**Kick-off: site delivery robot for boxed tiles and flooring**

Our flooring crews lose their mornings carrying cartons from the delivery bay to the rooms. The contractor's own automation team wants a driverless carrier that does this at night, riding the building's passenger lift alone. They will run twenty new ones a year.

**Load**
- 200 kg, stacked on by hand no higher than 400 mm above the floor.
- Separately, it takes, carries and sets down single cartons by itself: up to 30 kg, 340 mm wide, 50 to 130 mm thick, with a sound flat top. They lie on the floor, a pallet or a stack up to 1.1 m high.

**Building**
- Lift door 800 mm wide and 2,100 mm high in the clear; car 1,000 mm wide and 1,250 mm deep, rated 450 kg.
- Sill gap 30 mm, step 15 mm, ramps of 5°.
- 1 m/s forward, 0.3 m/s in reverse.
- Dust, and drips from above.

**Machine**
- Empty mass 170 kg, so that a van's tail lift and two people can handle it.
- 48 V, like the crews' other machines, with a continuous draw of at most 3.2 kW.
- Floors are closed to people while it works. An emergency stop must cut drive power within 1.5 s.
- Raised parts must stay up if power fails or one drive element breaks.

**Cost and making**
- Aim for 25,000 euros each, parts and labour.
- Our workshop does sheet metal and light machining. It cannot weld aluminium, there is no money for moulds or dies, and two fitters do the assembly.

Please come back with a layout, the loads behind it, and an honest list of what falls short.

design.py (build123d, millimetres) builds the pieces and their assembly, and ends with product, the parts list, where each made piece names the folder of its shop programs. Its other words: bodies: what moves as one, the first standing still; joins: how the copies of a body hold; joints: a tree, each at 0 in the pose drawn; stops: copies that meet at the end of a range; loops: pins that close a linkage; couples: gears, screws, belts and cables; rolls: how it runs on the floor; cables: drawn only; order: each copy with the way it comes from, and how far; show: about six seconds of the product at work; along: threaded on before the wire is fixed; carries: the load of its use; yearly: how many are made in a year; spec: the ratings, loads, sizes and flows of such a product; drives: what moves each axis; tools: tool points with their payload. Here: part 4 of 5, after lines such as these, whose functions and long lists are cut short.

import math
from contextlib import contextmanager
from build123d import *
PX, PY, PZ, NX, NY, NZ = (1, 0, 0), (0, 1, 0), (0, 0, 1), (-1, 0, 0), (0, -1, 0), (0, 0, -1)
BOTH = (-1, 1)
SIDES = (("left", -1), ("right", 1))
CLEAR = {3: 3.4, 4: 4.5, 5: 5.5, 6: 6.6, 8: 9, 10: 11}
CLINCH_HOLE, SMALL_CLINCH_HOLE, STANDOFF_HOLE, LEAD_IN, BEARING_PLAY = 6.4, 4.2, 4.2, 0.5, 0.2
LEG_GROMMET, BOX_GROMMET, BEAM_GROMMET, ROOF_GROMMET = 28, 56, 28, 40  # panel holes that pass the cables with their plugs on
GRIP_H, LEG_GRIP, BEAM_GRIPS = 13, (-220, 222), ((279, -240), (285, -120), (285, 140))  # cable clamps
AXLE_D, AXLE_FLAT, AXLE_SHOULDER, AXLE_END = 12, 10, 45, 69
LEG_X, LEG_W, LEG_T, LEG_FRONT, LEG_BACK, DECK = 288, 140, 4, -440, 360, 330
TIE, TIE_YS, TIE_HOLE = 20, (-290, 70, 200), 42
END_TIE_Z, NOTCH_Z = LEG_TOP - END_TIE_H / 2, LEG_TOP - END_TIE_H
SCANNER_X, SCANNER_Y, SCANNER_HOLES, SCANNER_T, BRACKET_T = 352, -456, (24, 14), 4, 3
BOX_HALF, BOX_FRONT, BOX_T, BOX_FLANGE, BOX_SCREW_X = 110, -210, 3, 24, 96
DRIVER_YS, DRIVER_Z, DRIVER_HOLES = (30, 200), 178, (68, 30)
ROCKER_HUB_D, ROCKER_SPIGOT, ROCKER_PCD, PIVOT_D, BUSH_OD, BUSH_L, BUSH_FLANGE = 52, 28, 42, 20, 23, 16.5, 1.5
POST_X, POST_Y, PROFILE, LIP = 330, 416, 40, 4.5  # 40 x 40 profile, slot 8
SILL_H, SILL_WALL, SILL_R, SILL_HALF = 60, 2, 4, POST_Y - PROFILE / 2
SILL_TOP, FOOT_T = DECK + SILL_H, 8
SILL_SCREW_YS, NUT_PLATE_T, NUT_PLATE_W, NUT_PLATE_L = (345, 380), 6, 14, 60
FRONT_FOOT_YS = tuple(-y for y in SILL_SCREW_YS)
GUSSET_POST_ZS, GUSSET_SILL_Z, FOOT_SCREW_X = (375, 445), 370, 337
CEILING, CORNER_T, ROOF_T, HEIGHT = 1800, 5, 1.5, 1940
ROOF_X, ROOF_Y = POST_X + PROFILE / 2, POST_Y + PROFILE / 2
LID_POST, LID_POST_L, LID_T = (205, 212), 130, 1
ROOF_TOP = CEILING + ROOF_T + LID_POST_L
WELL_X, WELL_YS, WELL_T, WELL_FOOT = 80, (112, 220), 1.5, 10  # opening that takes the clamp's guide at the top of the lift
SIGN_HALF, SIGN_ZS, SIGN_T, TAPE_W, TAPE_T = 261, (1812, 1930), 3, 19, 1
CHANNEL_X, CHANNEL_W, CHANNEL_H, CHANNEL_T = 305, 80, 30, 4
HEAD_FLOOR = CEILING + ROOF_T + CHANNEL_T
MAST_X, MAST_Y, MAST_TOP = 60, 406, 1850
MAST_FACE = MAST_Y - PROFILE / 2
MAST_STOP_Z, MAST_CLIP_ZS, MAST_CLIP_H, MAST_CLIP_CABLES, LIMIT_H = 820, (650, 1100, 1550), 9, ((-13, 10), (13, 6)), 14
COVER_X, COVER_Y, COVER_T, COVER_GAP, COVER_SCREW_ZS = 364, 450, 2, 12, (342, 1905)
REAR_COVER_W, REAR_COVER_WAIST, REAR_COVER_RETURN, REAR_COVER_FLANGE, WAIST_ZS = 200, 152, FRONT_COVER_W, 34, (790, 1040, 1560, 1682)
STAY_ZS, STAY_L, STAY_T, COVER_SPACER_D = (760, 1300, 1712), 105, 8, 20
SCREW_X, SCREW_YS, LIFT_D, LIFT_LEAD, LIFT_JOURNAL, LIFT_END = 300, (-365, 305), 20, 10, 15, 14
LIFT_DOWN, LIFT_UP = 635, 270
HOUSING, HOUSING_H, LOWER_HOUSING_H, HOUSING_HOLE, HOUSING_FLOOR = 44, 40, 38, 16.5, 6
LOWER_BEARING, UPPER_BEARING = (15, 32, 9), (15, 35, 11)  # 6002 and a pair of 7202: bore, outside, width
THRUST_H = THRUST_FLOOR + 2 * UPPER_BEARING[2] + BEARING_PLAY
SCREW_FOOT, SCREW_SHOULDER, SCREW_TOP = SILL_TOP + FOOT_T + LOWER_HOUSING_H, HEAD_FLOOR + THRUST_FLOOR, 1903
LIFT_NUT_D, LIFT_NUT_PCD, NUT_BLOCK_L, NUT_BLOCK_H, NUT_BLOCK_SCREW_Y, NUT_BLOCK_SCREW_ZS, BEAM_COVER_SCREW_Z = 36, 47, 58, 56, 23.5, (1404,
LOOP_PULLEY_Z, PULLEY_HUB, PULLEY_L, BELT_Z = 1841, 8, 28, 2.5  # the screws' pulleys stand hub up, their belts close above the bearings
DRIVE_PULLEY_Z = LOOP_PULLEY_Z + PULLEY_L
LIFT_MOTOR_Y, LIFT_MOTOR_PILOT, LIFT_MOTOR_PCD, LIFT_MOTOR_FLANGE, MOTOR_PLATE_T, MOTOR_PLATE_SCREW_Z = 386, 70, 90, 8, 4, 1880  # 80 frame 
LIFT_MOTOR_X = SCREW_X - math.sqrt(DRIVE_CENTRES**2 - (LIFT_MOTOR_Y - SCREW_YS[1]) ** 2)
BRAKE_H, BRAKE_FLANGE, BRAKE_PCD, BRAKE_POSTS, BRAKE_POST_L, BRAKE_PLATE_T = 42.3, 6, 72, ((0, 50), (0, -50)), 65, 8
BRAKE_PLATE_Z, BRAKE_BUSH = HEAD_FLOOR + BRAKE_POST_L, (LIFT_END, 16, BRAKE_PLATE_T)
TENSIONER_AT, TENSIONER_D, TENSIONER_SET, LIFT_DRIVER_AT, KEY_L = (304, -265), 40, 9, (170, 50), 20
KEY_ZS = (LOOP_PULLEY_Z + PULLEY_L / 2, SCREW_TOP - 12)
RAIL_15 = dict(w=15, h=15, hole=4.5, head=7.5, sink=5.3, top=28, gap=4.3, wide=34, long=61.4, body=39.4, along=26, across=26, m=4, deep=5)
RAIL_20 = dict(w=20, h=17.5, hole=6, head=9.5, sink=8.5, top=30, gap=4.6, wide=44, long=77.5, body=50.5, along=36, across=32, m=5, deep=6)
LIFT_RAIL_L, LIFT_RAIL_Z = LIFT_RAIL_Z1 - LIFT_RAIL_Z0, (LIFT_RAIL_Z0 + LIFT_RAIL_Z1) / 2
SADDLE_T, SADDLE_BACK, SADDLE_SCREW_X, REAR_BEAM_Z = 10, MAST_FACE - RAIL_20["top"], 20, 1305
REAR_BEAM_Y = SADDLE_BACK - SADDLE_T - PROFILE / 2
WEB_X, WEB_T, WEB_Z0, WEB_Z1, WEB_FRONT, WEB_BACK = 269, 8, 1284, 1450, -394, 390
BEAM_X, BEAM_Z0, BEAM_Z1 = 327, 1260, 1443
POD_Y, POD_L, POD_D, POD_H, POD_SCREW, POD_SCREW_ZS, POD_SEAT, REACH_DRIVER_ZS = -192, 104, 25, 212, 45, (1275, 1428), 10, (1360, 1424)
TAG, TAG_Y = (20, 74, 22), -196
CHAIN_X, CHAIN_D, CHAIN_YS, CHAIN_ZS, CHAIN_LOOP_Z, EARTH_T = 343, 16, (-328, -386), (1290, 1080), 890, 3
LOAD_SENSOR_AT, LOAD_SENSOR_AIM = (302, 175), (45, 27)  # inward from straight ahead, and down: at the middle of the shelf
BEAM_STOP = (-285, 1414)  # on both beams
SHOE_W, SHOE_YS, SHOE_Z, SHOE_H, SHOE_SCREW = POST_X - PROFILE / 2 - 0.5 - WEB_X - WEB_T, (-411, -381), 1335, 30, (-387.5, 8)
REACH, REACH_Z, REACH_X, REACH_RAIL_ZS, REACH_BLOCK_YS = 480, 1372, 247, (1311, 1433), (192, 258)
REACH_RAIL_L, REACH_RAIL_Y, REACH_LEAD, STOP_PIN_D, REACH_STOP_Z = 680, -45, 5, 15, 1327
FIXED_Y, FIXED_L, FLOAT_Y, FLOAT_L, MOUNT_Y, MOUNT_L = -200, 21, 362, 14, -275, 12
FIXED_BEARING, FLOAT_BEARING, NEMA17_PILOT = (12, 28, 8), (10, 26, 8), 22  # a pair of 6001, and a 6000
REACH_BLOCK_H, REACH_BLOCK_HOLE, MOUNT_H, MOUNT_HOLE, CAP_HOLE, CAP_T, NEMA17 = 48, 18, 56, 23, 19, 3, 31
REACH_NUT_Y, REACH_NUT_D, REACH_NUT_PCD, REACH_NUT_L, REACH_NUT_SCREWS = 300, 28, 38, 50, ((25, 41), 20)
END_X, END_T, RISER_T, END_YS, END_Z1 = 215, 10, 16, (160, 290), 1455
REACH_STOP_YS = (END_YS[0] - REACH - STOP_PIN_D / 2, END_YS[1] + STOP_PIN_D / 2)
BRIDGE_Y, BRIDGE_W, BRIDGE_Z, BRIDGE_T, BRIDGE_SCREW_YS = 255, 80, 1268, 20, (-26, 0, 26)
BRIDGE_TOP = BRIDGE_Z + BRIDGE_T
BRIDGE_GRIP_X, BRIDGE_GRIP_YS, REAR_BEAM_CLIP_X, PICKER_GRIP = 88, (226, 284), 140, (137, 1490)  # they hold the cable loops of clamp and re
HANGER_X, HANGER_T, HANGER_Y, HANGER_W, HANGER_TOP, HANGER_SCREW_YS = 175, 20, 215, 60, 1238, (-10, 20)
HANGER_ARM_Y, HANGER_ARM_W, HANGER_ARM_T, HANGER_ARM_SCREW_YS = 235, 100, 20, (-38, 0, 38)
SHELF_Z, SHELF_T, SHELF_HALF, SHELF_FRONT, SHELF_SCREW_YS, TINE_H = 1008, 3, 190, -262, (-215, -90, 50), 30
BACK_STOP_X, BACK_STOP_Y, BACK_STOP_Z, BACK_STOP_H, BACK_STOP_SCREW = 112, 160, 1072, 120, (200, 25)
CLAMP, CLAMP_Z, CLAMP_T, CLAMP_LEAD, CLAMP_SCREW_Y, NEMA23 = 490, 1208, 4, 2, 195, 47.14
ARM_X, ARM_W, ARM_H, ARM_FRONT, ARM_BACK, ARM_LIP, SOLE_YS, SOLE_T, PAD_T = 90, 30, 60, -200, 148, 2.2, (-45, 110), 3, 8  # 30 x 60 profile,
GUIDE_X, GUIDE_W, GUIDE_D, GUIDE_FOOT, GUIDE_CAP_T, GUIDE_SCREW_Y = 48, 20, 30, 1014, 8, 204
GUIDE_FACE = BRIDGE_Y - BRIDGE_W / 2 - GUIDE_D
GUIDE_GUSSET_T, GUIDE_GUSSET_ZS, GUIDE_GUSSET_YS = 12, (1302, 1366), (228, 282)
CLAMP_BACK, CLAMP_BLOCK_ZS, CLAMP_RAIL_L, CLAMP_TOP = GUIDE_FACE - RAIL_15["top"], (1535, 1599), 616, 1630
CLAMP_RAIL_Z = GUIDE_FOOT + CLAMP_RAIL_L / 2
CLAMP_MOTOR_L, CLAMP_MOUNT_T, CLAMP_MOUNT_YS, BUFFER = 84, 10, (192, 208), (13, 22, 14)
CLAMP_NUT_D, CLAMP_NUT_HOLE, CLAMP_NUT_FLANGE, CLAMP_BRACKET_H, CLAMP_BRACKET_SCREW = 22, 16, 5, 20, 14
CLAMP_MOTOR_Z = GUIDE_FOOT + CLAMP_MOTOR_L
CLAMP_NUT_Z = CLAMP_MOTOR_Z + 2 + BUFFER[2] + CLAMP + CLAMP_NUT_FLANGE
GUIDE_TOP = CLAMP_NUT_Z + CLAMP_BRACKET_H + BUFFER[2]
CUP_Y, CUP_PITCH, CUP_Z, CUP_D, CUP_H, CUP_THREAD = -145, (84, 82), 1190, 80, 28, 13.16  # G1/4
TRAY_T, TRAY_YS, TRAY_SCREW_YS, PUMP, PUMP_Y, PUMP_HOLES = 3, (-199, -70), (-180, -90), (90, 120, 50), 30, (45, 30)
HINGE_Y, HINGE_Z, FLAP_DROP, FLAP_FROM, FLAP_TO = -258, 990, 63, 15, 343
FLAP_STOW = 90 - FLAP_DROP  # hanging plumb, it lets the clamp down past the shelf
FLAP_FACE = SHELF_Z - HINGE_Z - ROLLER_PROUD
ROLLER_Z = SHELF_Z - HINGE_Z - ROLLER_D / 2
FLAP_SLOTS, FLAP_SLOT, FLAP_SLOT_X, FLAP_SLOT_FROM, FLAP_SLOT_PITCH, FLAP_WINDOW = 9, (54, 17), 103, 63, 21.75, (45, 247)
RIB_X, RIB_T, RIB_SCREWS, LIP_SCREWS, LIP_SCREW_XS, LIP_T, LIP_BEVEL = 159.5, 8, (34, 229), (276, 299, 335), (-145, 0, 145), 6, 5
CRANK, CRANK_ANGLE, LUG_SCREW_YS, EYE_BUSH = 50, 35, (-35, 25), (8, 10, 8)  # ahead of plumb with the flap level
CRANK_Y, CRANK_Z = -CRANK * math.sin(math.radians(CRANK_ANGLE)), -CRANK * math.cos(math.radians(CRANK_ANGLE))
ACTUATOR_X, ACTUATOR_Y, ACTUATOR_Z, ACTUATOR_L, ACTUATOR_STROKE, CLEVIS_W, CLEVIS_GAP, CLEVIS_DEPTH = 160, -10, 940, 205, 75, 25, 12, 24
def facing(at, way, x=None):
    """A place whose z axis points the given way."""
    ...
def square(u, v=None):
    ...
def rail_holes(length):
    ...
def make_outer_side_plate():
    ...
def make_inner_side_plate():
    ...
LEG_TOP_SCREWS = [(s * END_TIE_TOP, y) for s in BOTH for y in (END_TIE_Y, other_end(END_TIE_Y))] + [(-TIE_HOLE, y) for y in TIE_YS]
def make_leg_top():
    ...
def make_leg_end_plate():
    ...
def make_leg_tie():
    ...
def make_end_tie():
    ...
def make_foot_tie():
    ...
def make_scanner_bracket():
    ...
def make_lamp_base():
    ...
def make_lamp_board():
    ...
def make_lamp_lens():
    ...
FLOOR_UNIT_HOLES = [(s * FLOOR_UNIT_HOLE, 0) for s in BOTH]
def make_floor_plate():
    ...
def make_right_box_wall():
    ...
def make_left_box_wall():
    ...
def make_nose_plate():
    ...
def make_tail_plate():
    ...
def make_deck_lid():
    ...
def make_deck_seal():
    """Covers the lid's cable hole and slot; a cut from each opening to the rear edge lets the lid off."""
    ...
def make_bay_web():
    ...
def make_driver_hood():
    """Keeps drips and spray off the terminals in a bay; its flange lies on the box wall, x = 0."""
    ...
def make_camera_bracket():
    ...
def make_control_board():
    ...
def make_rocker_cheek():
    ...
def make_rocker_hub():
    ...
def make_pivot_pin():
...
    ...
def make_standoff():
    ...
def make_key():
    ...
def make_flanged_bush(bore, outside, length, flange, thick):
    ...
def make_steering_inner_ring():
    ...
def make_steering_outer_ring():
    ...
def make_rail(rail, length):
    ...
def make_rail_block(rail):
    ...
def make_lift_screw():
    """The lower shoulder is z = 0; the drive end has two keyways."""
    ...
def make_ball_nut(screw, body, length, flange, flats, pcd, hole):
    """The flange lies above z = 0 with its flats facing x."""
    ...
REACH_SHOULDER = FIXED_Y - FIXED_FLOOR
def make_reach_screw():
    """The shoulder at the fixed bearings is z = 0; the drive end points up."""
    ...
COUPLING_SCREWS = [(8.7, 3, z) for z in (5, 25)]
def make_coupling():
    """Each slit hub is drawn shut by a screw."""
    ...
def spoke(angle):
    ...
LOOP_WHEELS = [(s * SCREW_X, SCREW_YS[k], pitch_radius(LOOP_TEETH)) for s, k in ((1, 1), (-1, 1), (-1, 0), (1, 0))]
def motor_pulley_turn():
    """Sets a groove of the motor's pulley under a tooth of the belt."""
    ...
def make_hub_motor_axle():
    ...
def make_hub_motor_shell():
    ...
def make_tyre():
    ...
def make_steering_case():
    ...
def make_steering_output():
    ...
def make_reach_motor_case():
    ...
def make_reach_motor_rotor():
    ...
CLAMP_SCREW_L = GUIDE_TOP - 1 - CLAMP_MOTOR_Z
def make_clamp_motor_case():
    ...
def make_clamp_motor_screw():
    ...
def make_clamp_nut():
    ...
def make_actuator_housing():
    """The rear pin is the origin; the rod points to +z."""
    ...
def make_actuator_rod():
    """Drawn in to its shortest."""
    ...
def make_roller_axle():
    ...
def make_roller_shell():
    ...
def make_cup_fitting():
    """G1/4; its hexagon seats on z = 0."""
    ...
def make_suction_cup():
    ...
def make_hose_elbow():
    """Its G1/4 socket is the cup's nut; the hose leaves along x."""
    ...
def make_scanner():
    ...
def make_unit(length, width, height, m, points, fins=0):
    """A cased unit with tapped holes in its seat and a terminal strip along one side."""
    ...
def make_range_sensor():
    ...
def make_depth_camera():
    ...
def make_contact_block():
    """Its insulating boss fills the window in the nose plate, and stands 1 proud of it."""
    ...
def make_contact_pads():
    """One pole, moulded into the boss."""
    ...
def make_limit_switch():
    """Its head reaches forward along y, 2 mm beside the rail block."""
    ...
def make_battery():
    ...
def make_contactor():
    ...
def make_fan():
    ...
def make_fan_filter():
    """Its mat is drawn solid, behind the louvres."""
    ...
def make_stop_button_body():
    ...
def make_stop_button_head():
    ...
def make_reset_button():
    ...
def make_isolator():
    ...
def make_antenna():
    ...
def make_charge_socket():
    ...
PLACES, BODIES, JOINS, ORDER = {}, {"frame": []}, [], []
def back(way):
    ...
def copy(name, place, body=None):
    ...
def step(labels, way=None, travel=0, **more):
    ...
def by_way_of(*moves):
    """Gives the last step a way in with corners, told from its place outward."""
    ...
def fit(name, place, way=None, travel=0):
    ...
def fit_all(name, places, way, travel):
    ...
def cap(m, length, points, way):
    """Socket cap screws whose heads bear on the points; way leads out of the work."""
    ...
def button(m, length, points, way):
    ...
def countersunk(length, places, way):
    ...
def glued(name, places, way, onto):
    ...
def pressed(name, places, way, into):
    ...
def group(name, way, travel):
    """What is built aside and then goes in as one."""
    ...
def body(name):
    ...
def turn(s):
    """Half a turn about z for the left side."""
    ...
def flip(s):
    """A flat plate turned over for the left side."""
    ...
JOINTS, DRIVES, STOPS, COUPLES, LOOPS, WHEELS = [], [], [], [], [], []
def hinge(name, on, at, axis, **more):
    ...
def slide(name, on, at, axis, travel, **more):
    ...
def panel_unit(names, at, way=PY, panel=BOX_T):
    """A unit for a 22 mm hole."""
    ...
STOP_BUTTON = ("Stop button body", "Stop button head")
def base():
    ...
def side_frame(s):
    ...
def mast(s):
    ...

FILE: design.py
def tower():
    top = SILL_TOP + FOOT_T
    for side, s in SIDES:
        with group(f"{side} side frame", PZ, 60):
            side_frame(s)
        button(6, 12, [(s * (LEG_X + x), y, DECK) for x, y in LEG_TOP_SCREWS], PZ)
        fit_all("Cap screw M6x20", [Pos(s * POST_X, y, DECK + SILL_WALL) for y in TIE_YS], PZ, 90)
        cap(8, 50, [(s * POST_X, -POST_Y, NOTCH_Z)], NZ)
        fit("Screw foot", Pos(s * SCREW_X, SCREW_YS[0], SILL_TOP + FOOT_T / 2) * flip(s), PZ, 1500)
        button(6, 20, [(s * FOOT_SCREW_X, y, top) for y in FRONT_FOOT_YS], PZ)
    with group("mast", PZ, 1500):
        fit("Cross plate", Pos(0, 0, SILL_TOP))
        for side, s in SIDES:
            with group(f"{side} mast column", PZ, 20):
                mast(s)
        cap(8, 30, [(s * MAST_X, MAST_Y, SILL_TOP) for s in BOTH], NZ)
        with body("lift"):
            with group("saddle", NY, 60):
                fit("Lift saddle", Pos(0, SADDLE_BACK, 0))
                with group("rear beam", NY, 20):
                    fit("Rear beam", facing((-WEB_X, REAR_BEAM_Y, REAR_BEAM_Z), PX))
                    for s in BOTH:
                        fit("Slot nut M8", facing((s * SADDLE_SCREW_X, SADDLE_BACK - SADDLE_T - LIP, REAR_BEAM_Z), PY), (s, 0, 0), 280)
                    x, y, z = REAR_BEAM_CLIP_X, REAR_BEAM_Y, REAR_BEAM_Z - PROFILE / 2
                    fit("Slot nut M5", facing((x, y, z + LIP), NZ), PX, 180)
                    fit("Cable clip", facing((x, y, z), NZ), NZ, 20)
                    button(5, 20, [(x, y, z - MAST_CLIP_H)], NZ)
                cap(8, 22, [(s * SADDLE_SCREW_X, SADDLE_BACK, REAR_BEAM_Z) for s in BOTH], PY)
            fit_all("Washer M5", [facing((x, SADDLE_BACK - SADDLE_T, z), NY) for x, z in SADDLE_SCREWS], NY, 10)
            cap(5, 16, [(x, SADDLE_BACK - SADDLE_T - WASHER[5][2], z) for x, z in SADDLE_SCREWS], NY)
        face = MAST_FACE + PROFILE + BRACKET_T
        with group("mast stop button", PY, 80):
            fit("Stop button bracket", Pos(0, MAST_Y, MAST_STOP_Z))
            panel_unit(STOP_BUTTON, (0, face, MAST_STOP_Z))
        button(6, 12, [(s * MAST_X, face, MAST_STOP_Z) for s in BOTH], PY)
    button(6, 20, [(s * FOOT_SCREW_X, y, top) for s in BOTH for y in SILL_SCREW_YS], PZ)
    for x, y, _ in LOOP_WHEELS:
        fit("Lower housing", Pos(x, y, top), PZ, 60)
        cap(5, 45, [(x + a, y + b, SCREW_FOOT) for a, b in HOUSING_SCREWS], PZ)


def bearing(size, place, turning, way, travel):
    return step([copy(f"Bearing {size} outer ring", place), copy(f"Bearing {size} inner ring", place, turning)], way, travel)


def last(name):
    return f"{name}-{len(PLACES[name])}"


def side_beam(side, s):
    x, inner, outer, out, inward = s * REACH_X, s * WEB_X, s * (WEB_X + WEB_T), (s, 0, 0), (-s, 0, 0)
    spindle, rail = f"{side} reach screw", RAIL_15

    def on_axis(y, way):
        return facing((x, y, REACH_Z), way, out)

    hinge(spindle, "lift", (x, 0, REACH_Z), PY)
    web = fit("Side web", Pos(s * (WEB_X + WEB_T / 2), 0, 0))
    pressed("Spring pin", [facing((outer, y, REACH_Z), inward) for y in SUPPORT_PIN_YS], out, web)
    fit("Guide shoe", Pos(outer + s * SHOE_W / 2, 0, SHOE_Z), out, 20)
    cap(5, 40, [(outer + s * SHOE_W, y, z) for y, z in SHOE_SCREWS], out)
    fit_all("Nut block", [Pos(s * SCREW_X, y, WEB_Z1) * turn(s) for y in SCREW_YS], out, 20)
    button(6, 20, [(inner, y, z) for y, z in NUT_BLOCK_SCREWS], inward)
    for z in REACH_RAIL_ZS:
        fit("Reach rail", facing((inner, REACH_RAIL_Y, z), inward), inward, 20)
        cap(4, 16, [(inner - s * (rail["h"] - rail["sink"]), REACH_RAIL_Y + y, z) for y in rail_holes(REACH_RAIL_L)], inward)
    with body("reach"):
        for z in REACH_RAIL_ZS:
            for y in REACH_BLOCK_YS:
                fit("Reach rail block", facing((inner, y, z), inward), PY, 260)
    pins = fit_all("Stop pin", [facing((inner, y, REACH_STOP_Z), inward) for y in REACH_STOP_YS], inward, 30)
    with group(f"{side} reach spindle", inward, 60):
        screw, nut = step([copy("Reach screw", on_axis(REACH_SHOULDER, NY), spindle), copy("Reach nut", on_axis(REACH_NUT_Y, NY), "reach")])
        COUPLES.append({"follows": spindle, "drive": "reach", "ratio": 360 / REACH_LEAD, "between": [screw, nut], "unit": True})
        with body("reach"):
            fit("Reach nut housing", on_axis(REACH_NUT_Y, PY), PY, 100)
            cap(5, 20, [(x + a, REACH_NUT_Y - 10, REACH_Z + b) for a, b in REACH_NUT_HOLES], NY)
        fit("Fixed bearing block", on_axis(FIXED_Y, NY), NY, 70)
        for k in range(2):
            bearing(6001, on_axis(REACH_SHOULDER - FIXED_BEARING[2] * k, NY), spindle, NY, 60)
        step([copy("Lock nut M12", on_axis(REACH_SHOULDER - 2 * FIXED_BEARING[2], NY), spindle)], NY, 50)
        fit("Bearing cap", on_axis(FIXED_Y - FIXED_L, NY), NY, 50)
        button(3, 10, [(x, FIXED_Y - FIXED_L - CAP_T, REACH_Z + b * CAP_HOLE) for b in BOTH], NY)
        JOINS.append([bearing(6000, on_axis(FLOAT_Y + 2, PY), spindle, PY, 30)[1], screw, "press"])
        fit("Floating bearing block", on_axis(FLOAT_Y, PY), PY, 30)
        with body(spindle):
            coupling = fit("Coupling", on_axis(MOUNT_Y + 34, NY), NY, 30)
        with group(f"{side} reach motor", NY, 40):
            fit("Reach motor mount", on_axis(MOUNT_Y, NY))
            face = on_axis(MOUNT_Y - MOUNT_L, PY)
            motor = step([copy("Reach motor case", face), copy("Reach motor rotor", face, spindle)], NY, 40)
            cap(3, 16, [(x + a, MOUNT_Y, REACH_Z + b) for a, b in square(NEMA17 / 2)], PY)
        with body(spindle):
            cap(3, 10, [(on_axis(MOUNT_Y + 34, NY) * Pos(p)).position for p in COUPLING_SCREWS], (0, 0, s))
        JOINS.extend([coupling, shaft, "clamp"] for shaft in (screw, motor[1]))
        if s > 0:  # Both motors, run in step, 350 N each; one is named for the pair
            DRIVES.append({"joint": "reach", "by": motor, "rated": 700, "peak": 2000, "speed": 150, "brake": True})
    cap(5, 16, [(outer, y, z) for y, z in REACH_SUPPORT_SCREWS], out)
    with body("reach"):
        plate = s * (END_X + END_T)
        risers = fit_all("Block riser", [Pos(plate + s * RISER_T / 2, RISER_Y, z) for z in REACH_RAIL_ZS], inward, 30)
        STOPS.extend({"joint": "reach", "at": at, "between": [risers[0], pin]} for at, pin in zip((REACH, 0), pins))


def clamp_arm(s):
    inward = (-s, 0, 0)
    fit("Clamp arm", facing((s * ARM_X, ARM_FRONT, CLAMP_Z), PY))
    for y, z in sorted(CLAMP_ARM_SCREWS + TRAY_SCREWS, reverse=True):
        fit("Small slot nut M5", facing((s * (ARM_IN + ARM_LIP), y, z), inward, PY), NY, 360)
    for y in SOLE_YS[::-1]:
        fit("Small slot nut M5", facing((s * ARM_X, y, CLAMP_Z - ARM_H / 2 + ARM_LIP), NZ, PY), NY, 360)


ELBOW_TURN = 35  # the front hoses pass between the rear elbows
ELBOWS = [Pos(x, y, CUP_Z + TRAY_T) * Rot(0, 0, 90 + math.copysign(ELBOW_TURN, x) * (y < CUP_Y)) for x, y in CUPS]


def cup_tray():
    fit("Cup tray", Pos())
    fit("Carton sensor", facing((0, CUP_Y, CUP_Z), NZ), NZ, 20)
    button(3, 8, [(x, CUP_Y + y, CUP_Z + TRAY_T) for x, y in CUP_SENSOR_HOLES], PZ)
    for (x, y), elbow in zip(CUPS, ELBOWS):
        step([copy(name, Pos(x, y, CUP_Z)) for name in ("Cup fitting", "Suction cup")], NZ, 30)
        fit("Hose elbow", elbow, PZ, 40)


def clamp():
    front, low = CLAMP_BACK - CLAMP_T, CLAMP_Z - ARM_H / 2
    fit("Clamp plate", Pos())
    fit("Clamp nut bracket", Pos(0, CLAMP_SCREW_Y, CLAMP_NUT_Z), PY, 20)
    cap(6, 16, [(x, front, z) for x, z in CLAMP_BRACKET_SCREWS], NY)
    fit("Clamp nut", facing((0, CLAMP_SCREW_Y, CLAMP_NUT_Z), NZ), NZ, 30)
    cap(4, 16, [(s * CLAMP_NUT_HOLE, CLAMP_SCREW_Y, CLAMP_NUT_Z - CLAMP_NUT_FLANGE) for s in BOTH], NZ)
    fit("Cable clamp", facing((-ARM_IN, *PICKER_GRIP), NX, PZ), NX, 20)
    button(4, 10, [(CLAMP_T - ARM_IN, *PICKER_GRIP)], PX)
    for side, s in SIDES:
        with group(f"{side} clamp arm", (s, 0, 0), 20):
            clamp_arm(s)
        button(5, 10, [(s * (ARM_IN - CLAMP_T), y, z) for y, z in CLAMP_ARM_SCREWS], (-s, 0, 0))
    with group("cup tray", NZ, 80):
        cup_tray()
    for s in BOTH:
        button(5, 10, [(s * (ARM_IN - TRAY_T), y, z) for y, z in TRAY_SCREWS], (-s, 0, 0))
    fit("Clamp bar", facing((0, ARM_FRONT - ARM_W / 2, CLAMP_Z), PX), NY, 20)
    button(6, 45, [(x, ARM_FRONT - ARM_W, CLAMP_Z + z) for x, z in ARM_SCREWS], NY)
    with group("sole and pump", NZ, 70):
        sole = fit("Clamp sole", Pos(0, 0, low - SOLE_T))
        fit("Vacuum pump", Pos(0, PUMP_Y, low), PZ, 20)
        button(4, 10, [(x, y, low - SOLE_T) for x, y in PUMP_SCREWS], NZ)
        glued("Clamp pad", [Pos(0, 0, low - SOLE_T - PAD_T)], NZ, sole)
    button(5, 10, [(x, y, low - SOLE_T) for x, y in SOLE_SCREWS], NZ)


def handler():
    rail, axis = RAIL_15, Pos(0, CLAMP_SCREW_Y, 0)
    slide("clamp", "reach", (0, CLAMP_SCREW_Y, CLAMP_Z), NZ, [0, CLAMP], after={"reach": REACH, "flap": FLAP_STOW})
    hinge("clamp screw", "reach", (0, CLAMP_SCREW_Y, CLAMP_MOTOR_Z), PZ)
    fit("Reach bridge", Pos(0, BRIDGE_Y, BRIDGE_Z))
    for s in BOTH:
        fit("Carriage end plate", Pos(s * (END_X + END_T / 2), 0, 0), (s, 0, 0), 20)
        cap(8, 25, [(s * (END_X + END_T), BRIDGE_Y + y, BRIDGE_Z + BRIDGE_T / 2) for y in BRIDGE_SCREW_YS], (s, 0, 0))
    fit_all("Guide gusset", [Pos(s * GUIDE_GUSSET_X, 0, 0) for s in BOTH], PZ, 20)
    cap(6, 35, [(x, y, BRIDGE_Z) for x, y in GUIDE_GUSSET_SCREWS], NZ)
    for s, y, z, other, along in zip(BOTH, BRIDGE_GRIP_YS, (BRIDGE_TOP, BRIDGE_Z), (BRIDGE_Z, BRIDGE_TOP), (PY, PX)):
        x = s * BRIDGE_GRIP_X
        fit("Cable clamp", facing((x, y, z), (0, 0, -s), along), (0, 0, -s), 20)
        button(4, 25, [(x, y, other)], (0, 0, s))
    with group("clamp guides", NY, 60):
        fit("Clamp motor mount", Pos(0, 0, CLAMP_MOTOR_Z))
        for side, s in SIDES:
            x = s * GUIDE_X
            with group(f"{side} clamp guide", (s, 0, 0), 20):
                fit("Clamp guide", Pos(x, 0, 0))
                fit("Clamp rail", facing((x, GUIDE_FACE, CLAMP_RAIL_Z), NY, PZ), NY, 20)
                cap(4, 16, [(x, GUIDE_FACE - rail["h"] + rail["sink"], CLAMP_RAIL_Z + a) for a in rail_holes(CLAMP_RAIL_L)], NY)
                for z in CLAMP_BLOCK_ZS:
                    step([copy("Clamp rail block", facing((x, GUIDE_FACE, z), NY, PZ), "clamp")], PZ, 150)
            cap(5, 30, [(x + s * GUIDE_W / 2, y, z) for y, z in CLAMP_MOUNT_SCREWS], (s, 0, 0))
    for s in BOTH:
        cap(8, 30, [(s * (GUIDE_GUSSET_X + GUIDE_GUSSET_T / 2), GUIDE_SCREW_Y, z) for z in GUIDE_GUSSET_ZS], (s, 0, 0))
    with body("clamp"):
        with group("clamp frame", NY, 120):
            clamp()
        cap(4, 8, [(x, CLAMP_BACK - CLAMP_T, z) for x, z in CLAMP_BLOCK_SCREWS], NY)
    with group("clamp motor", NZ, CLAMP_SCREW_L + 30):
        face = axis * Pos(0, 0, CLAMP_MOTOR_Z)
        motor = step([copy("Clamp motor case", face), copy("Clamp motor screw", face, "clamp screw")])
        JOINS.append([fit("Clamp buffer", face * Pos(0, 0, 2), PZ, CLAMP_SCREW_L + 30), motor[0], "glue"])
    cap(4, 14, [(x, CLAMP_SCREW_Y + y, CLAMP_MOTOR_Z - 5) for x, y in square(NEMA23 / 2)], NZ)
    with group("guide cap", PZ, 40):
        top = fit("Guide cap", Pos(0, 0, GUIDE_TOP))
        pressed("Eye bush", [axis * Pos(0, 0, GUIDE_TOP)], PZ, top)
        glued("Clamp buffer", [axis * Pos(0, 0, GUIDE_TOP - BUFFER[2])], NZ, top)
    button(6, 20, [(s * GUIDE_X, GUIDE_SCREW_Y, GUIDE_TOP + GUIDE_CAP_T) for s in BOTH], PZ)
    STOPS.extend({"joint": "clamp", "at": at, "between": ["Clamp nut-1", f"Clamp buffer-{k}"]} for k, at in enumerate((CLAMP, 0), 1))
    COUPLES.append({"follows": "clamp screw", "drive": "clamp", "ratio": 360 / CLAMP_LEAD, "between": [motor[1], "Clamp nut-1"], "unit": True})
    DRIVES.append({"joint": "clamp", "by": motor, "rated": 500, "peak": 700, "speed": 25})


FLAP_AT = Pos(0, HINGE_Y, HINGE_Z) * Rot(FLAP_DROP, 0, 0)
FLAP_UP = tuple((Rot(FLAP_DROP, 0, 0) * Pos(PZ)).position)


def roller_track(side, s):
    x = s * FLAP_SLOT_X
    fit("Roller rail", FLAP_AT * Pos(x - ROLLER_RAIL_X, 0, 0))
    for k, y in enumerate(ROLLER_YS, 1):
        name, at = f"{side} roller {k}", FLAP_AT * Pos(x, y, ROLLER_Z)
        step([copy("Roller axle", at), copy("Roller shell", at, name)], PX, 20)
        hinge(name, "flap", at.position, PX)
    fit("Roller rail", FLAP_AT * Pos(x + ROLLER_RAIL_X, 0, 0), PX, 20)


def flap():
    fit("Flap", FLAP_AT)
    for side, s in SIDES:
        with group(f"{side} flap rib", back(FLAP_UP), 20):
            rib = fit("Flap rib", FLAP_AT * Pos(s * RIB_X, 0, 0))
            pressed("Flap bush", [facing((s * (RIB_X + RIB_T / 2), HINGE_Y, HINGE_Z), (s, 0, 0))], (s, 0, 0), rib)
            pressed("Eye bush", [FLAP_AT * facing((s * RIB_X - RIB_T / 2, CRANK_Y, CRANK_Z), PX)], PX, rib)
        with group(f"{side} roller track", back(FLAP_UP), 20):
            roller_track(side, s)
    fit("Flap lip", FLAP_AT * Pos(0, 0, FLAP_FACE - SHELF_T - LIP_T), back(FLAP_UP), 70)
    for length, points in ((10, FLAP_RIB_SCREWS), (8, FLAP_LIP_SCREWS + FLAP_RAIL_SCREWS)):
        countersunk(length, [FLAP_AT * Pos(x, y, FLAP_FACE) for x, y in points], FLAP_UP)


def clevis_pin(at, s):
    """A shoulder screw in double shear, with its lock nut."""
    inward, half = (-s, 0, 0), Vector(s * CLEVIS_W / 2, 0, 0)
    fit("Actuator pin", facing(at - half, inward), inward, 45)
    fit("Actuator nut", facing(at + half, back(inward)), back(inward), 20)


def flap_actuator(side, s):
    """One on each rib, run in step by their potentiometers, so the slotted plate carries no twist."""
    lug, inward = HANGER_X - HANGER_T / 2 - RIB_T, (-s, 0, 0)
    eye, crank = Vector(s * ACTUATOR_X, ACTUATOR_Y, ACTUATOR_Z), (FLAP_AT * Pos(s * ACTUATOR_X, CRANK_Y, CRANK_Z)).position
    housing, rod, way, out = f"{side} flap actuator", f"{side} flap rod", (crank - eye).normalized(), (crank - eye).length - ACTUATOR_L
    with group(f"{side} actuator lug", inward, 20):
        plate = fit("Actuator lug", Pos(s * (lug + RIB_T / 2), ACTUATOR_Y, ACTUATOR_Z))
        pressed("Eye bush", [facing((s * lug, ACTUATOR_Y, ACTUATOR_Z), back(inward))], inward, plate)
    cap(6, 25, [(s * lug, y, HINGE_Z) for y in LUG_SCREW_YS], inward)
    hinge(housing, "lift", eye, PX)
    slide(rod, housing, eye, way, [-out, ACTUATOR_STROKE - out])
    at = facing(eye, way, (s, 0, 0))
    actuator = step([copy("Actuator housing", at, housing), copy("Actuator rod", at * Pos(0, 0, out), rod)], NZ, 120)
    for name, pin in ((housing, eye), (rod, crank)):
        with body(name):
            clevis_pin(pin, s)
    LOOPS.append({"between": [rod, "flap"], "at": list(crank), "axis": list(PX)})
    if s > 0:  # Both actuators, 1500 N each on an arm of 42 at the least from level to 63 degrees down; one is named for the pair
        DRIVES.append({"joint": "flap", "by": actuator, "rated": 120, "peak": 120, "speed": 7})


def shelf():
    hinge("flap", "lift", (0, HINGE_Y, HINGE_Z), PX, range=[-FLAP_DROP, FLAP_STOW])
    with group("flap", None, 0), body("flap"):
        flap()
    for s in BOTH:
        fit("Tine", Pos(s * HANGER_X, HINGE_Y, HINGE_Z), (s, 0, 0), 40)
        fit("Hinge pin", facing((s * (HANGER_X - HANGER_T / 2 - 10), HINGE_Y, HINGE_Z), (-s, 0, 0)), (-s, 0, 0), 40)
    for side, s in SIDES:
        flap_actuator(side, s)
    fit("Shelf", Pos(0, 0, SHELF_Z - SHELF_T), PZ, 20)
    countersunk(10, [Pos(x, y, SHELF_Z) for x, y in SHELF_SCREWS], PZ)
    for side, s in SIDES:
        inward = (-s, 0, 0)
        with group(f"{side} hanger", PZ, 20):
            fit("Hanger", Pos(s * HANGER_X, HANGER_Y, SHELF_Z))
            fit("Back stop", Pos(0, 0, BACK_STOP_Z) * flip(s), inward, 20)
            button(6, 16, [(s * (HANGER_X - HANGER_T / 2 - BRACKET_T), y, z) for y, z in BACK_STOP_SCREWS], inward)
            fit("Hanger arm", Pos(s * WEB_X, HANGER_ARM_Y, HANGER_TOP + HANGER_ARM_T / 2) * flip(s), PZ, 20)
            button(8, 35, [(x, y, HANGER_TOP + HANGER_ARM_T) for x, y in HANGER_SCREWS if x * s > 0], PZ)
    cap(8, 50, [(x, y, HINGE_Z - TINE_H / 2) for x, y in HANGER_SCREWS], NZ)


def beam_cover(side, s):
    face, inside, out, inward = s * BEAM_X, s * (BEAM_X - COVER_T), (s, 0, 0), (-s, 0, 0)
    cover = fit(f"{side.title()} beam cover", Pos())
    pressed("Small clinch nut", [facing((inside, y, z), inward) for y, z in POD_SCREWS], inward, cover)
    fit_all("Beam grommet", [facing((inside, y, z), out) for y, z in BEAM_CABLE_HOLES], out, 20)
    fit("Reach driver", facing((face, POD_Y, sum(REACH_DRIVER_ZS) / 2), out, PZ), out, 20)
    button(3, 8, [(inside, POD_Y, z) for z in REACH_DRIVER_ZS], inward)
    fit_all("Cable clamp", [Pos(s * x, y, BEAM_Z0 + COVER_T) * Rot(0, 0, 90 if k else 0) for k, (x, y) in enumerate(BEAM_GRIPS)], PZ, 20)
    button(4, 8, [(s * x, y, BEAM_Z0) for x, y in BEAM_GRIPS], NZ)
    aim = spoke(math.radians(LOAD_SENSOR_AIM[0]))
    fit("Load sensor", facing((s * LOAD_SENSOR_AT[0], LOAD_SENSOR_AT[1], BEAM_Z0), NZ, (-s * aim.Y, -aim.X, 0)), NZ, 20)
    button(3, 8, [(s * x, y, BEAM_Z0 + COVER_T) for x, y in LOAD_SENSOR_SCREWS], PZ)
    fit("Chain clip", facing((face, CHAIN_YS[0], CHAIN_ZS[0]), out, PZ), out, 20)
    button(5, 8, [(inside, CHAIN_YS[0], CHAIN_ZS[0])], inward)
    panel_unit(STOP_BUTTON, (face, *BEAM_STOP), out, COVER_T)


def driver_pod(s):
    out = (s, 0, 0)
    pod = fit("Driver pod", Pos(s * BEAM_X, POD_Y, BEAM_Z0) * turn(s), out, 40)
    fit_all("Cap screw M3x16", [facing((s * (BEAM_X + POD_SEAT), y, z), out) for y, z in POD_SCREWS], out, 40)
    if s < 0:
        glued("Radio tag", [Pos(-BEAM_X - POD_D / 2, TAG_Y, BEAM_Z0 + POD_H)], PZ, pod)


def carriage():
    slide("lift", "frame", (0, 0, REAR_BEAM_Z), PZ, [-LIFT_DOWN, LIFT_UP], after={"reach": 0})  # the top 130 of its travel need the reach drawn in
    slide("reach", "lift", (0, RISER_Y, REACH_Z), NY, [0, REACH])
    with body("lift"):
        with group("carriage", PZ, 1200):
            with group("handler", None, 0), body("reach"):
                handler()
            for side, s in SIDES:
                with group(f"{side} side beam", (s, 0, 0), 80):
                    side_beam(side, s)
                with body("reach"):
                    cap(4, 30, [(s * END_X, RISER_Y + a, z + b) for z in REACH_RAIL_ZS for a, b in RISER_HOLES], (-s, 0, 0))
                    cap(6, 20, [(s * END_X, y, z) for y, z in REACH_HOUSING_SCREWS], (-s, 0, 0))
            with group("shelf and flap", NZ, 300):
                shelf()
            for s in BOTH:
                cap(8, 25, [(s * (WEB_X + WEB_T), y, z) for y, z in HANGER_ARM_SCREWS], (s, 0, 0))
        for side, s in SIDES:
            cap(8, 30, [(s * (WEB_X + WEB_T), REAR_BEAM_Y, REAR_BEAM_Z)], (s, 0, 0))


SPINDLES = ("right rear screw", "left rear screw", "left front screw", "right front screw")


def lift_spindles():
    for name, (x, y, _) in zip(SPINDLES, LOOP_WHEELS):
        at = Pos(x, y, 0)
        hinge(name, "frame", (x, y, SCREW_FOOT), PZ)
        with group(name, PZ, 1500):
            screw, nut = step([copy("Lift screw", at * Pos(0, 0, SCREW_FOOT), name), copy("Lift nut", at * Pos(0, 0, WEB_Z1), "lift")])
            JOINS.append([bearing(6002, at * Pos(0, 0, SCREW_FOOT - LOWER_BEARING[2]), name, NZ, 30)[1], screw, "press"])
        with body("lift"):
            cap(6, 20, [(x + a, y + b, WEB_Z1 + 10) for a, b in LIFT_NUT_SCREWS], PZ)
        fit("Upper housing", at * Pos(0, 0, CEILING - CORNER_T - HOUSING_H), PZ, 170)
        fit("Front corner plate" if y < 0 else "Rear corner plate", Pos(0, 0, CEILING - CORNER_T / 2) * flip(math.copysign(1, x)), PZ, 120)
        if name == SPINDLES[0]:  # All four screws lift through their nuts; one is coupled to the lift, the others to it by the belt
            COUPLES.append({"follows": name, "drive": "lift", "ratio": -360 / LIFT_LEAD, "between": [screw, nut], "unit": True})


def pulley(name, place, bore, clear=22):
    label = fit(name, place, PZ, 80)
    way = tuple((Location((0, 0, 0), place.orientation) * Pos(PY)).position)
    fit("Set screw", place * facing((0, bore / 2 + 8, PULLEY_HUB / 2), PY))
    by_way_of(Vector(way) * clear, (0, 0, 130))
    return label


def key(k, z):
    x, y, _ = LOOP_WHEELS[k]
    JOINS.append([fit("Key", facing((x + LIFT_END / 2 - 3, y, z), PX, PZ), PX, 10), f"Lift screw-{k + 1}", "press"])


HUB_UP = Pos(0, 0, PULLEY_L) * Rot(180, 0, 0)

def roof():
    floor, deck, plate = HEAD_FLOOR, CEILING + ROOF_T, MAST_TOP + MOTOR_PLATE_T
    with group("roof", PZ, 120):
        tray = fit("Roof tray", Pos(0, 0, CEILING))
        for s in BOTH:
            pressed("Clinch nut", [facing((s * (ROOF_X - ROOF_T), b * POST_Y, COVER_SCREW_ZS[1]), (-s, 0, 0)) for b in BOTH], (-s, 0, 0), tray)
            pressed("Clinch nut", [facing((b * POST_X, s * (ROOF_Y - ROOF_T), COVER_SCREW_ZS[1]), (0, -s, 0)) for b in BOTH], (0, -s, 0), tray)
        fit_all("Roof grommet", [Pos(*MOTOR_CABLE_HOLE, CEILING), Pos(*MAST_CABLE_HOLE, CEILING) * Rot(0, 0, -90)], PZ, 140)
        fit_all("Lid post", [Pos(x, y, deck) for x, y in square(*LID_POST)], PZ, 140)
        button(5, 12, [(x, y, CEILING) for x, y in square(*LID_POST)], NZ)
        JOINS.append([fit("Well liner", Pos(0, sum(WELL_YS) / 2, deck), PZ, 140), tray, "glue"])  # elastic adhesive
        fit("Lift driver", Pos(*LIFT_DRIVER_AT, deck), PZ, 140)
        button(4, 10, [(x, y, CEILING) for x, y in LIFT_DRIVER_SCREWS], NZ)
        tapes = fit_all("Sign tape", [facing((0, -ROOF_Y, z), NY) for z in (SIGN_ZS[0] + TAPE_W, SIGN_ZS[1] - TAPE_W)], NY, 20)
        sign = fit("Sign panel", Pos(0, -ROOF_Y - TAPE_T, sum(SIGN_ZS) / 2), NY, 20)
        JOINS.extend([tape, face, "glue"] for tape in tapes for face in (tray, sign))
    for side, s in SIDES:
        fit(f"{side.title()} head channel", Pos(s * CHANNEL_X, 0, deck), PZ, 150)
    cap(8, 30, [(x, y, floor) for x, y in square(POST_X, POST_Y)], PZ)
    pulleys = []
    for k, (name, (x, y, _)) in enumerate(zip(SPINDLES, LOOP_WHEELS)):
        at = Pos(x, y, SCREW_SHOULDER)
        fit("Thrust housing", Pos(x, y, floor), PZ, 140)
        for n in range(2):
            bearing(7202, at * Pos(0, 0, UPPER_BEARING[2] * n), name, PZ, 130)
        step([copy("Lock nut M15", at * Pos(0, 0, 2 * UPPER_BEARING[2]), name)], PZ, 110)
        fit("Thrust cap", Pos(x, y, floor + THRUST_H), PZ, 110)
        button(5, 50, [(x + a, y + b, floor + THRUST_H + CAP_T) for a, b in HOUSING_SCREWS], PZ)
        with body(name):
            key(k, KEY_ZS[0])
            pulleys.append(pulley("Loop pulley", Pos(x, y, LOOP_PULLEY_Z) * HUB_UP, LIFT_END))
    loop = step([copy("Loop belt", Pos(0, 0, LOOP_PULLEY_Z + BELT_Z))], in_place="wound")[0]
    COUPLES.extend({"follows": name, "drive": SPINDLES[0], "between": [p, pulleys[0]], "belt": loop} for name, p in zip(SPINDLES[1:], pulleys[1:]))
    at = Pos(*TENSIONER_AT, floor)
    hinge("tensioner", "frame", at.position, PZ)
    _, roller = step([copy("Tensioner stud", at), copy("Tensioner roller", at, "tensioner")])
    by_way_of((TENSIONER_SET, 0, 0), (0, 0, 140))
    fit("Washer M8", facing((*TENSIONER_AT, CEILING), NZ), NZ, 10)
    button(8, 20, [(*TENSIONER_AT, CEILING - WASHER[8][2])], NZ)
    COUPLES.append({"follows": "tensioner", "drive": SPINDLES[0], "between": [roller, pulleys[0]], "belt": loop, "crossed": True})
    face = Pos(LIFT_MOTOR_X, LIFT_MOTOR_Y, MAST_TOP)
    shaft, corners = face * Rot(0, 0, motor_pulley_turn()), [(LIFT_MOTOR_X + x, LIFT_MOTOR_Y + y) for x, y in LIFT_MOTOR_SCREWS]
    hinge("lift motor", "frame", face.position, PZ)
    with group("lift motor on its plate", PZ, 280):
        mount = fit("Motor plate", Pos(0, 0, MAST_TOP))
        pressed("Clinch nut", [facing((x, ROOF_Y - ROOF_T - MOTOR_PLATE_T, z), NY) for x, z in MOTOR_PLATE_SCREWS], NY, mount)
        motor = step([copy("Lift motor case", face), copy("Lift motor rotor", shaft, "lift motor")], NZ, 60)
        cap(6, 20, [(x, y, plate) for x, y in corners], PZ)
        for x, y in corners:
            fit("Motor nut", facing((x, y, MAST_TOP - LIFT_MOTOR_FLANGE), NZ))
            by_way_of((0, 0, -9), (0, math.copysign(60, y - LIFT_MOTOR_Y), 0))
    cap(8, 25, [(s * MAST_X, MAST_Y, plate) for s in BOTH], PZ)
    button(5, 10, [(x, ROOF_Y, z) for x, z in MOTOR_PLATE_SCREWS], PY)
    with body("lift motor"):
        small = pulley("Motor pulley", shaft * Pos(0, 0, DRIVE_PULLEY_Z - PULLEY_HUB - MAST_TOP), 19)
    with body(SPINDLES[0]):
        key(0, KEY_ZS[1])
        large = pulley("Driven pulley", Pos(SCREW_X, SCREW_YS[1], DRIVE_PULLEY_Z) * HUB_UP, LIFT_END)
    belt = step([copy("Drive belt", Pos(0, 0, DRIVE_PULLEY_Z + BELT_Z))], in_place="wound")[0]
    COUPLES.append({"follows": "lift motor", "drive": SPINDLES[0], "between": [small, large], "belt": belt})
    DRIVES.append({"joint": "lift", "by": motor, "rated": 2500, "peak": 7000, "speed": 100, "brake": True})
    # The second brake is on a front screw, so that each end of the carriage stays held if the loop belt parts
    x, y, top = -SCREW_X, SCREW_YS[0], BRAKE_PLATE_Z + BRAKE_PLATE_T
    fit_all("Brake post", [Pos(x + a, y + b, floor) for a, b in BRAKE_POSTS], PZ, 140)
    cap(5, 20, [(x + a, y + b, CEILING - CORNER_T) for a, b in BRAKE_POSTS], NZ)
    by_way_of((0, 0, -70), (120, 0, 0))
    with group("brake plate", PZ, 90):
        pressed("Brake bush", [Pos(x, y, BRAKE_PLATE_Z)], PZ, fit("Brake plate", Pos(x, y, BRAKE_PLATE_Z)))
    fit_all("Cap screw M5x20", [Pos(x + a, y + b, top) for a, b in BRAKE_POSTS], PZ, 90)
    with body(SPINDLES[2]):
        key(2, KEY_ZS[1])
    step([copy("Brake body", Pos(x, y, top)), copy("Brake rotor", Pos(x, y, top), SPINDLES[2])], PZ, 90)
    cap(4, 50, [(x + a, y + b, top + BRAKE_H) for a, b in BRAKE_SCREWS], PZ)
    fit("Roof lid", Pos(0, 0, ROOF_TOP), PZ, 20)
    button(5, 12, [(x, y, ROOF_TOP + LID_T) for x, y in square(*LID_POST)], PZ)


def slant_strips(s, cover):
    wide, narrow = COVER_Y - REAR_COVER_W, COVER_Y - REAR_COVER_WAIST
    for name, ys, zs in (("Lower slant strip", (wide, narrow), WAIST_ZS[:2]), ("Upper slant strip", (narrow, wide), WAIST_ZS[2:])):
        a, b = (Vector(s * (COVER_X - COVER_T), y, z) for y, z in zip(ys, zs))
        glued(name, [facing((a + b) / 2, (a - b) * s, (-s, 0, 0))], (-s, 0, 0), cover)


def covers():
    for side, s in SIDES:
        out = (s, 0, 0)
        with body("lift"):
            with group(f"{side} beam cover", out, 100):
                beam_cover(side, s)
            button(4, 10, [(s * BEAM_X, y, z) for y, z in BEAM_COVER_SCREWS], out)
            driver_pod(s)
        for z in STAY_ZS:
            stay = fit("Cover stay", Pos(s * (ROOF_X + STAY_T / 2), POST_Y, z), out, 20)
            glued("Cover buffer", [facing((s * (ROOF_X + STAY_T), POST_Y - STAY_L, z), back(out))], out, stay)
        button(6, 20, [(s * (ROOF_X + STAY_T), POST_Y, z) for z in STAY_ZS], out)
        fit("Chain anchor", facing((s * ROOF_X, -POST_Y, CHAIN_ZS[1]), out, (0, 0, -s)), out, 40)
        button(5, 16, [(s * (ROOF_X + 5), -POST_Y, CHAIN_ZS[1])], out)
        if s < 0:
            fit("Earth terminal", facing((-ROOF_X, POST_Y, CHAIN_ZS[1]), out), out, 20)
            button(5, 12, [(-ROOF_X - EARTH_T, POST_Y, CHAIN_ZS[1])], out)
        for end, e in (("front", -1), ("rear", 1)):
            faces = (((s * ROOF_X, e * POST_Y), out), ((s * POST_X, e * ROOF_Y), (0, e, 0)))
            with group(f"{side} {end} cover", (s * 0.707, e * 0.707, 0), 220):
                cover = fit(f"{side.title()} {end} cover", Pos(s * COVER_X, e * COVER_Y, 0))
                for (x, y), way in faces:
                    glued("Cover spacer", [facing((x, y, z), way) for z in COVER_SCREW_ZS], back(way), cover)
                if e > 0:
                    slant_strips(s, cover)
            if e > 0:
                by_way_of((s * 40, 0, 0), (s * 150, 150, 0))
            for (x, y), way in faces:
                for length, z in zip((25, 20), COVER_SCREW_ZS):
                    button(5, length, [Vector(x, y, z) + Vector(way) * (COVER_GAP + COVER_T)], way)


base()
tower()
carriage()
lift_spindles()
roof()
covers()


def placed(name, piece):
    return [place * piece for place in PLACES[name]]


if __name__ == "__main__":
    assembly = Compound(children=[
        *placed("Floor plate", make_floor_plate()),  # Floor plate
        *placed("Left box wall", make_left_box_wall()),  # Left box wall
        *placed("Box grommet", make_grommet(BOX_GROMMET, BOX_T)),  # Box grommet
        *placed("Clinch nut", make_clinch_nut(5, CLINCH_HOLE, 8.7, 2)),  # Clinch nut
        *placed("Wheel driver", make_unit(150, 97, 31, 4, square(*DRIVER_HOLES), 9)),  # Wheel driver
        *placed("Converter", make_unit(150, 97, 38, 4, square(*DRIVER_HOLES), 14)),  # Converter
        *placed("Driver hood", make_driver_hood()),  # Driver hood
        *placed("Distributor", make_unit(110, 44, 24, 4, FLOOR_UNIT_HOLES)),  # Distributor
        *placed("Safety relay", make_unit(110, 44, 24, 4, FLOOR_UNIT_HOLES)),  # Safety relay
        *placed("Inner side plate", make_inner_side_plate()),  # Inner side plate
        *placed("Leg grommet", make_grommet(LEG_GROMMET, LEG_T)),  # Leg grommet
        *placed("Cable clamp", make_cable_clamp()),  # Cable clamp
        *placed("Bay web", make_bay_web()),  # Bay web
        *placed("Leg tie", make_leg_tie()),  # Leg tie
        *placed("Foot tie", make_foot_tie()),  # Foot tie
        *placed("Pivot pin", make_pivot_pin()),  # Pivot pin
        *placed("End tie", make_end_tie()),  # End tie
        *placed("Leg end plate", make_leg_end_plate()),  # Leg end plate
        *placed("Scanner bracket", make_scanner_bracket()),  # Scanner bracket
        *placed("Scanner", make_scanner()),  # Scanner
        *placed("Range sensor", make_range_sensor()),  # Range sensor
        *placed("Lamp base", make_lamp_base()),  # Lamp base
        *placed("Lamp board", make_lamp_board()),  # Lamp board
        *placed("Lamp lens", make_lamp_lens()),  # Lamp lens
        *placed("Front steering seat", make_front_steering_seat()),  # Front steering seat
        *placed("Steering bearing outer ring", make_steering_outer_ring()),  # Steering bearing outer ring
        *placed("Steering bearing inner ring", make_steering_inner_ring()),  # Steering bearing inner ring
        *placed("Steering hub", make_steering_hub()),  # Steering hub
        *placed("Wheel fork", make_wheel_fork()),  # Wheel fork
        *placed("Hub motor axle", make_hub_motor_axle()),  # Hub motor axle
        *placed("Hub motor shell", make_hub_motor_shell()),  # Hub motor shell
        *placed("Tyre", make_tyre()),  # Tyre
        *placed("Axle nut", make_nut(AXLE_D, 18, 10.8)),  # Axle nut
        *placed("Steering actuator case", make_steering_case()),  # Steering actuator case
        *placed("Steering actuator output", make_steering_output()),  # Steering actuator output
        *placed("Rocker hub", make_rocker_hub()),  # Rocker hub
        *placed("Rocker cheek", make_rocker_cheek()),  # Rocker cheek
        *placed("Rocker tie", make_rocker_tie()),  # Rocker tie
        *placed("Rear steering seat", make_rear_steering_seat()),  # Rear steering seat
        *placed("Axle spacer", make_axle_spacer()),  # Axle spacer
        *placed("Rocker bush", make_flanged_bush(PIVOT_D, BUSH_OD, BUSH_L, 30, BUSH_FLANGE)),  # Rocker bush
        *placed("Stop sleeve", make_stop_sleeve()),  # Stop sleeve
        *placed("Outer side plate", make_outer_side_plate()),  # Outer side plate
        *placed("Right box wall", make_right_box_wall()),  # Right box wall
        *placed("Standoff", make_standoff()),  # Standoff
        *placed("Control board", make_control_board()),  # Control board
        *placed("Brake chopper", make_unit(100, 50, 30, 4, FLOOR_UNIT_HOLES, 9)),  # Brake chopper
        *placed("Precharge module", make_unit(60, 30, 24, 4, FLOOR_UNIT_HOLES)),  # Precharge module
        *placed("Nose plate", make_nose_plate()),  # Nose plate
        *placed("Contact block", make_contact_block()),  # Contact block
        *placed("Contact pads", make_contact_pads()),  # Contact pads
        *placed("Camera bracket", make_camera_bracket()),  # Camera bracket
        *placed("Depth camera", make_depth_camera()),  # Depth camera
        *placed("Computer", make_unit(150, 50, 84, 4, FLOOR_UNIT_HOLES, 14)),  # Computer
        *placed("Contactor", make_contactor()),  # Contactor
        *placed("Charge diode", make_unit(60, 30, 24, 4, FLOOR_UNIT_HOLES)),  # Charge diode
        *placed("Fuse block", make_unit(110, 44, 36, 4, FLOOR_UNIT_HOLES)),  # Fuse block
        *placed("Tail plate", make_tail_plate()),  # Tail plate
        *placed("Stop button body", make_stop_button_body()),  # Stop button body
        *placed("Stop button head", make_stop_button_head()),  # Stop button head
        *placed("Panel nut", make_nut(22, 27, 3)),  # Panel nut
        *placed("Charge socket", make_charge_socket()),  # Charge socket
        *placed("Isolator", make_isolator()),  # Isolator
        *placed("Antenna", make_antenna()),  # Antenna
        *placed("Reset button", make_reset_button()),  # Reset button
        *placed("Fan", make_fan()),  # Fan
        *placed("Fan filter", make_fan_filter()),  # Fan filter
        *placed("Battery", make_battery()),  # Battery
        *placed("Deck lid", make_deck_lid()),  # Deck lid
        *placed("Deck seal", make_deck_seal()),  # Deck seal
        *placed("Leg top", make_leg_top()),  # Leg top
        *placed("Left sill", make_left_sill()),  # Left sill
        *placed("Sill nut plate", make_sill_nut_plate()),  # Sill nut plate
        *placed("Post", make_post()),  # Post
        *placed("Slot nut M5", make_t_nut(5)),  # Slot nut M5
        *placed("Slot nut M6", make_t_nut(6)),  # Slot nut M6
        *placed("Post gusset", make_post_gusset()),  # Post gusset
        *placed("Screw foot", make_screw_foot()),  # Screw foot
        *placed("Right sill", make_right_sill()),  # Right sill
        *placed("Cross plate", make_cross_plate()),  # Cross plate
        *placed("Mast column", make_mast_column()),  # Mast column
        *placed("Nut strip", make_nut_strip()),  # Nut strip
        *placed("Lift rail", make_rail(RAIL_20, LIFT_RAIL_L)),  # Lift rail
        *placed("Lift rail block", make_rail_block(RAIL_20)),  # Lift rail block
        *placed("Lift stop", make_lift_stop()),  # Lift stop
        *placed("Cable clip", make_cable_clip()),  # Cable clip
        *placed("Limit switch", make_limit_switch()),  # Limit switch
        *placed("Lift saddle", make_lift_saddle()),  # Lift saddle
        *placed("Rear beam", make_rear_beam()),  # Rear beam
        *placed("Slot nut M8", make_t_nut(8)),  # Slot nut M8
        *placed("Washer M5", ring(*WASHER[5])),  # Washer M5
        *placed("Stop button bracket", make_stop_button_bracket()),  # Stop button bracket
        *placed("Lower housing", make_lower_housing()),  # Lower housing
        *placed("Reach bridge", make_reach_bridge()),  # Reach bridge
        *placed("Carriage end plate", make_carriage_end_plate()),  # Carriage end plate
        *placed("Guide gusset", make_guide_gusset()),  # Guide gusset
        *placed("Clamp motor mount", make_clamp_motor_mount()),  # Clamp motor mount
        *placed("Clamp guide", make_clamp_guide()),  # Clamp guide
        *placed("Clamp rail", make_rail(RAIL_15, CLAMP_RAIL_L)),  # Clamp rail
        *placed("Clamp rail block", make_rail_block(RAIL_15)),  # Clamp rail block
        *placed("Clamp plate", make_clamp_plate()),  # Clamp plate
        *placed("Clamp nut bracket", make_clamp_nut_bracket()),  # Clamp nut bracket
        *placed("Clamp nut", make_clamp_nut()),  # Clamp nut
        *placed("Clamp arm", make_clamp_arm()),  # Clamp arm
        *placed("Small slot nut M5", make_small_t_nut()),  # Small slot nut M5
        *placed("Cup tray", make_cup_tray()),  # Cup tray
        *placed("Carton sensor", make_unit(44, 22, 16, 3, CUP_SENSOR_HOLES)),  # Carton sensor
        *placed("Cup fitting", make_cup_fitting()),  # Cup fitting
        *placed("Suction cup", make_suction_cup()),  # Suction cup
        *placed("Hose elbow", make_hose_elbow()),  # Hose elbow
        *placed("Clamp bar", make_clamp_bar()),  # Clamp bar
        *placed("Clamp sole", make_clamp_sole()),  # Clamp sole
        *placed("Vacuum pump", make_unit(*PUMP, 4, square(*PUMP_HOLES[::-1]), 5)),  # Vacuum pump
        *placed("Clamp pad", make_clamp_pad()),  # Clamp pad
        *placed("Clamp motor case", make_clamp_motor_case()),  # Clamp motor case
        *placed("Clamp motor screw", make_clamp_motor_screw()),  # Clamp motor screw
        *placed("Clamp buffer", ring(*BUFFER)),  # Clamp buffer
        *placed("Guide cap", make_guide_cap()),  # Guide cap
        *placed("Eye bush", ring(EYE_BUSH[0] + 0.02, *EYE_BUSH[1:])),  # Eye bush
        *placed("Side web", make_side_web()),  # Side web
        *placed("Spring pin", make_spring_pin()),  # Spring pin
        *placed("Guide shoe", make_guide_shoe()),  # Guide shoe
        *placed("Nut block", make_nut_block()),  # Nut block
        *placed("Reach rail", make_rail(RAIL_15, REACH_RAIL_L)),  # Reach rail
        *placed("Reach rail block", make_rail_block(RAIL_15)),  # Reach rail block
        *placed("Stop pin", make_stop_pin()),  # Stop pin
        *placed("Reach screw", make_reach_screw()),  # Reach screw
        *placed("Reach nut", make_ball_nut(16, REACH_NUT_D, 42, 48, 40, REACH_NUT_PCD, CLEAR[5])),  # Reach nut
        *placed("Reach nut housing", make_reach_nut_housing()),  # Reach nut housing
        *placed("Fixed bearing block", make_fixed_bearing_block()),  # Fixed bearing block
        *placed("Bearing 6001 outer ring", make_outer_ring(*FIXED_BEARING)),  # Bearing 6001 outer ring
        *placed("Bearing 6001 inner ring", make_inner_ring(*FIXED_BEARING)),  # Bearing 6001 inner ring
        *placed("Lock nut M12", make_lock_nut(12, 21, 7.6)),  # Lock nut M12
        *placed("Bearing cap", make_bearing_cap()),  # Bearing cap
        *placed("Bearing 6000 outer ring", make_outer_ring(*FLOAT_BEARING)),  # Bearing 6000 outer ring
        *placed("Bearing 6000 inner ring", make_inner_ring(*FLOAT_BEARING)),  # Bearing 6000 inner ring
        *placed("Floating bearing block", make_floating_bearing_block()),  # Floating bearing block
        *placed("Coupling", make_coupling()),  # Coupling
        *placed("Reach motor mount", make_reach_motor_mount()),  # Reach motor mount
        *placed("Reach motor case", make_reach_motor_case()),  # Reach motor case
        *placed("Reach motor rotor", make_reach_motor_rotor()),  # Reach motor rotor
        *placed("Block riser", make_block_riser()),  # Block riser
        *placed("Flap", make_flap()),  # Flap
        *placed("Flap rib", make_flap_rib()),  # Flap rib
        *placed("Flap bush", make_flanged_bush(10, 12, 9, 18, 1)),  # Flap bush
        *placed("Roller rail", make_roller_rail()),  # Roller rail
        *placed("Roller axle", make_roller_axle()),  # Roller axle
        *placed("Roller shell", make_roller_shell()),  # Roller shell
        *placed("Flap lip", make_flap_lip()),  # Flap lip
        *placed("Tine", make_tine()),  # Tine
        *placed("Hinge pin", make_shoulder_screw(10, 10, 8, 13, 16, 7)),  # Hinge pin
        *placed("Actuator lug", make_actuator_lug()),  # Actuator lug
        *placed("Actuator housing", make_actuator_housing()),  # Actuator housing
        *placed("Actuator rod", make_actuator_rod()),  # Actuator rod
        *placed("Actuator pin", make_shoulder_screw(EYE_BUSH[0], CLEVIS_W, 6, 11, 13, 5.5)),  # Actuator pin
        *placed("Actuator nut", make_nylon_nut()),  # Actuator nut
        *placed("Shelf", make_shelf()),  # Shelf
        *placed("Hanger", make_hanger()),  # Hanger
        *placed("Back stop", make_back_stop()),  # Back stop
        *placed("Hanger arm", make_hanger_arm()),  # Hanger arm
        *placed("Lift screw", make_lift_screw()),  # Lift screw
        *placed("Lift nut", make_ball_nut(LIFT_D, LIFT_NUT_D, 55, 58, 44, LIFT_NUT_PCD, CLEAR[6])),  # Lift nut
        *placed("Bearing 6002 outer ring", make_outer_ring(*LOWER_BEARING)),  # Bearing 6002 outer ring
        *placed("Bearing 6002 inner ring", make_inner_ring(*LOWER_BEARING)),  # Bearing 6002 inner ring
        *placed("Upper housing", make_upper_housing()),  # Upper housing
        *placed("Rear corner plate", make_rear_corner_plate()),  # Rear corner plate
        *placed("Front corner plate", make_front_corner_plate()),  # Front corner plate
        *placed("Roof tray", make_roof_tray()),  # Roof tray
        *placed("Roof grommet", make_roof_grommet()),  # Roof grommet
        *placed("Lid post", make_hexagon_post(LID_POST_L)),  # Lid post
        *placed("Well liner", make_well_liner()),  # Well liner
        *placed("Lift driver", make_unit(150, 97, 36, 4, square(*DRIVER_HOLES), 7)),  # Lift driver
        *placed("Sign tape", make_sign_tape()),  # Sign tape
        *placed("Sign panel", make_sign_panel()),  # Sign panel
        *placed("Left head channel", make_left_head_channel()),  # Left head channel
        *placed("Right head channel", make_right_head_channel()),  # Right head channel
        *placed("Thrust housing", make_thrust_housing()),  # Thrust housing
        *placed("Bearing 7202 outer ring", make_outer_ring(*UPPER_BEARING)),  # Bearing 7202 outer ring
        *placed("Bearing 7202 inner ring", make_inner_ring(*UPPER_BEARING)),  # Bearing 7202 inner ring
        *placed("Lock nut M15", make_lock_nut(LIFT_JOURNAL, 24, 8.3)),  # Lock nut M15
        *placed("Thrust cap", make_thrust_cap()),  # Thrust cap
        *placed("Key", make_key()),  # Key
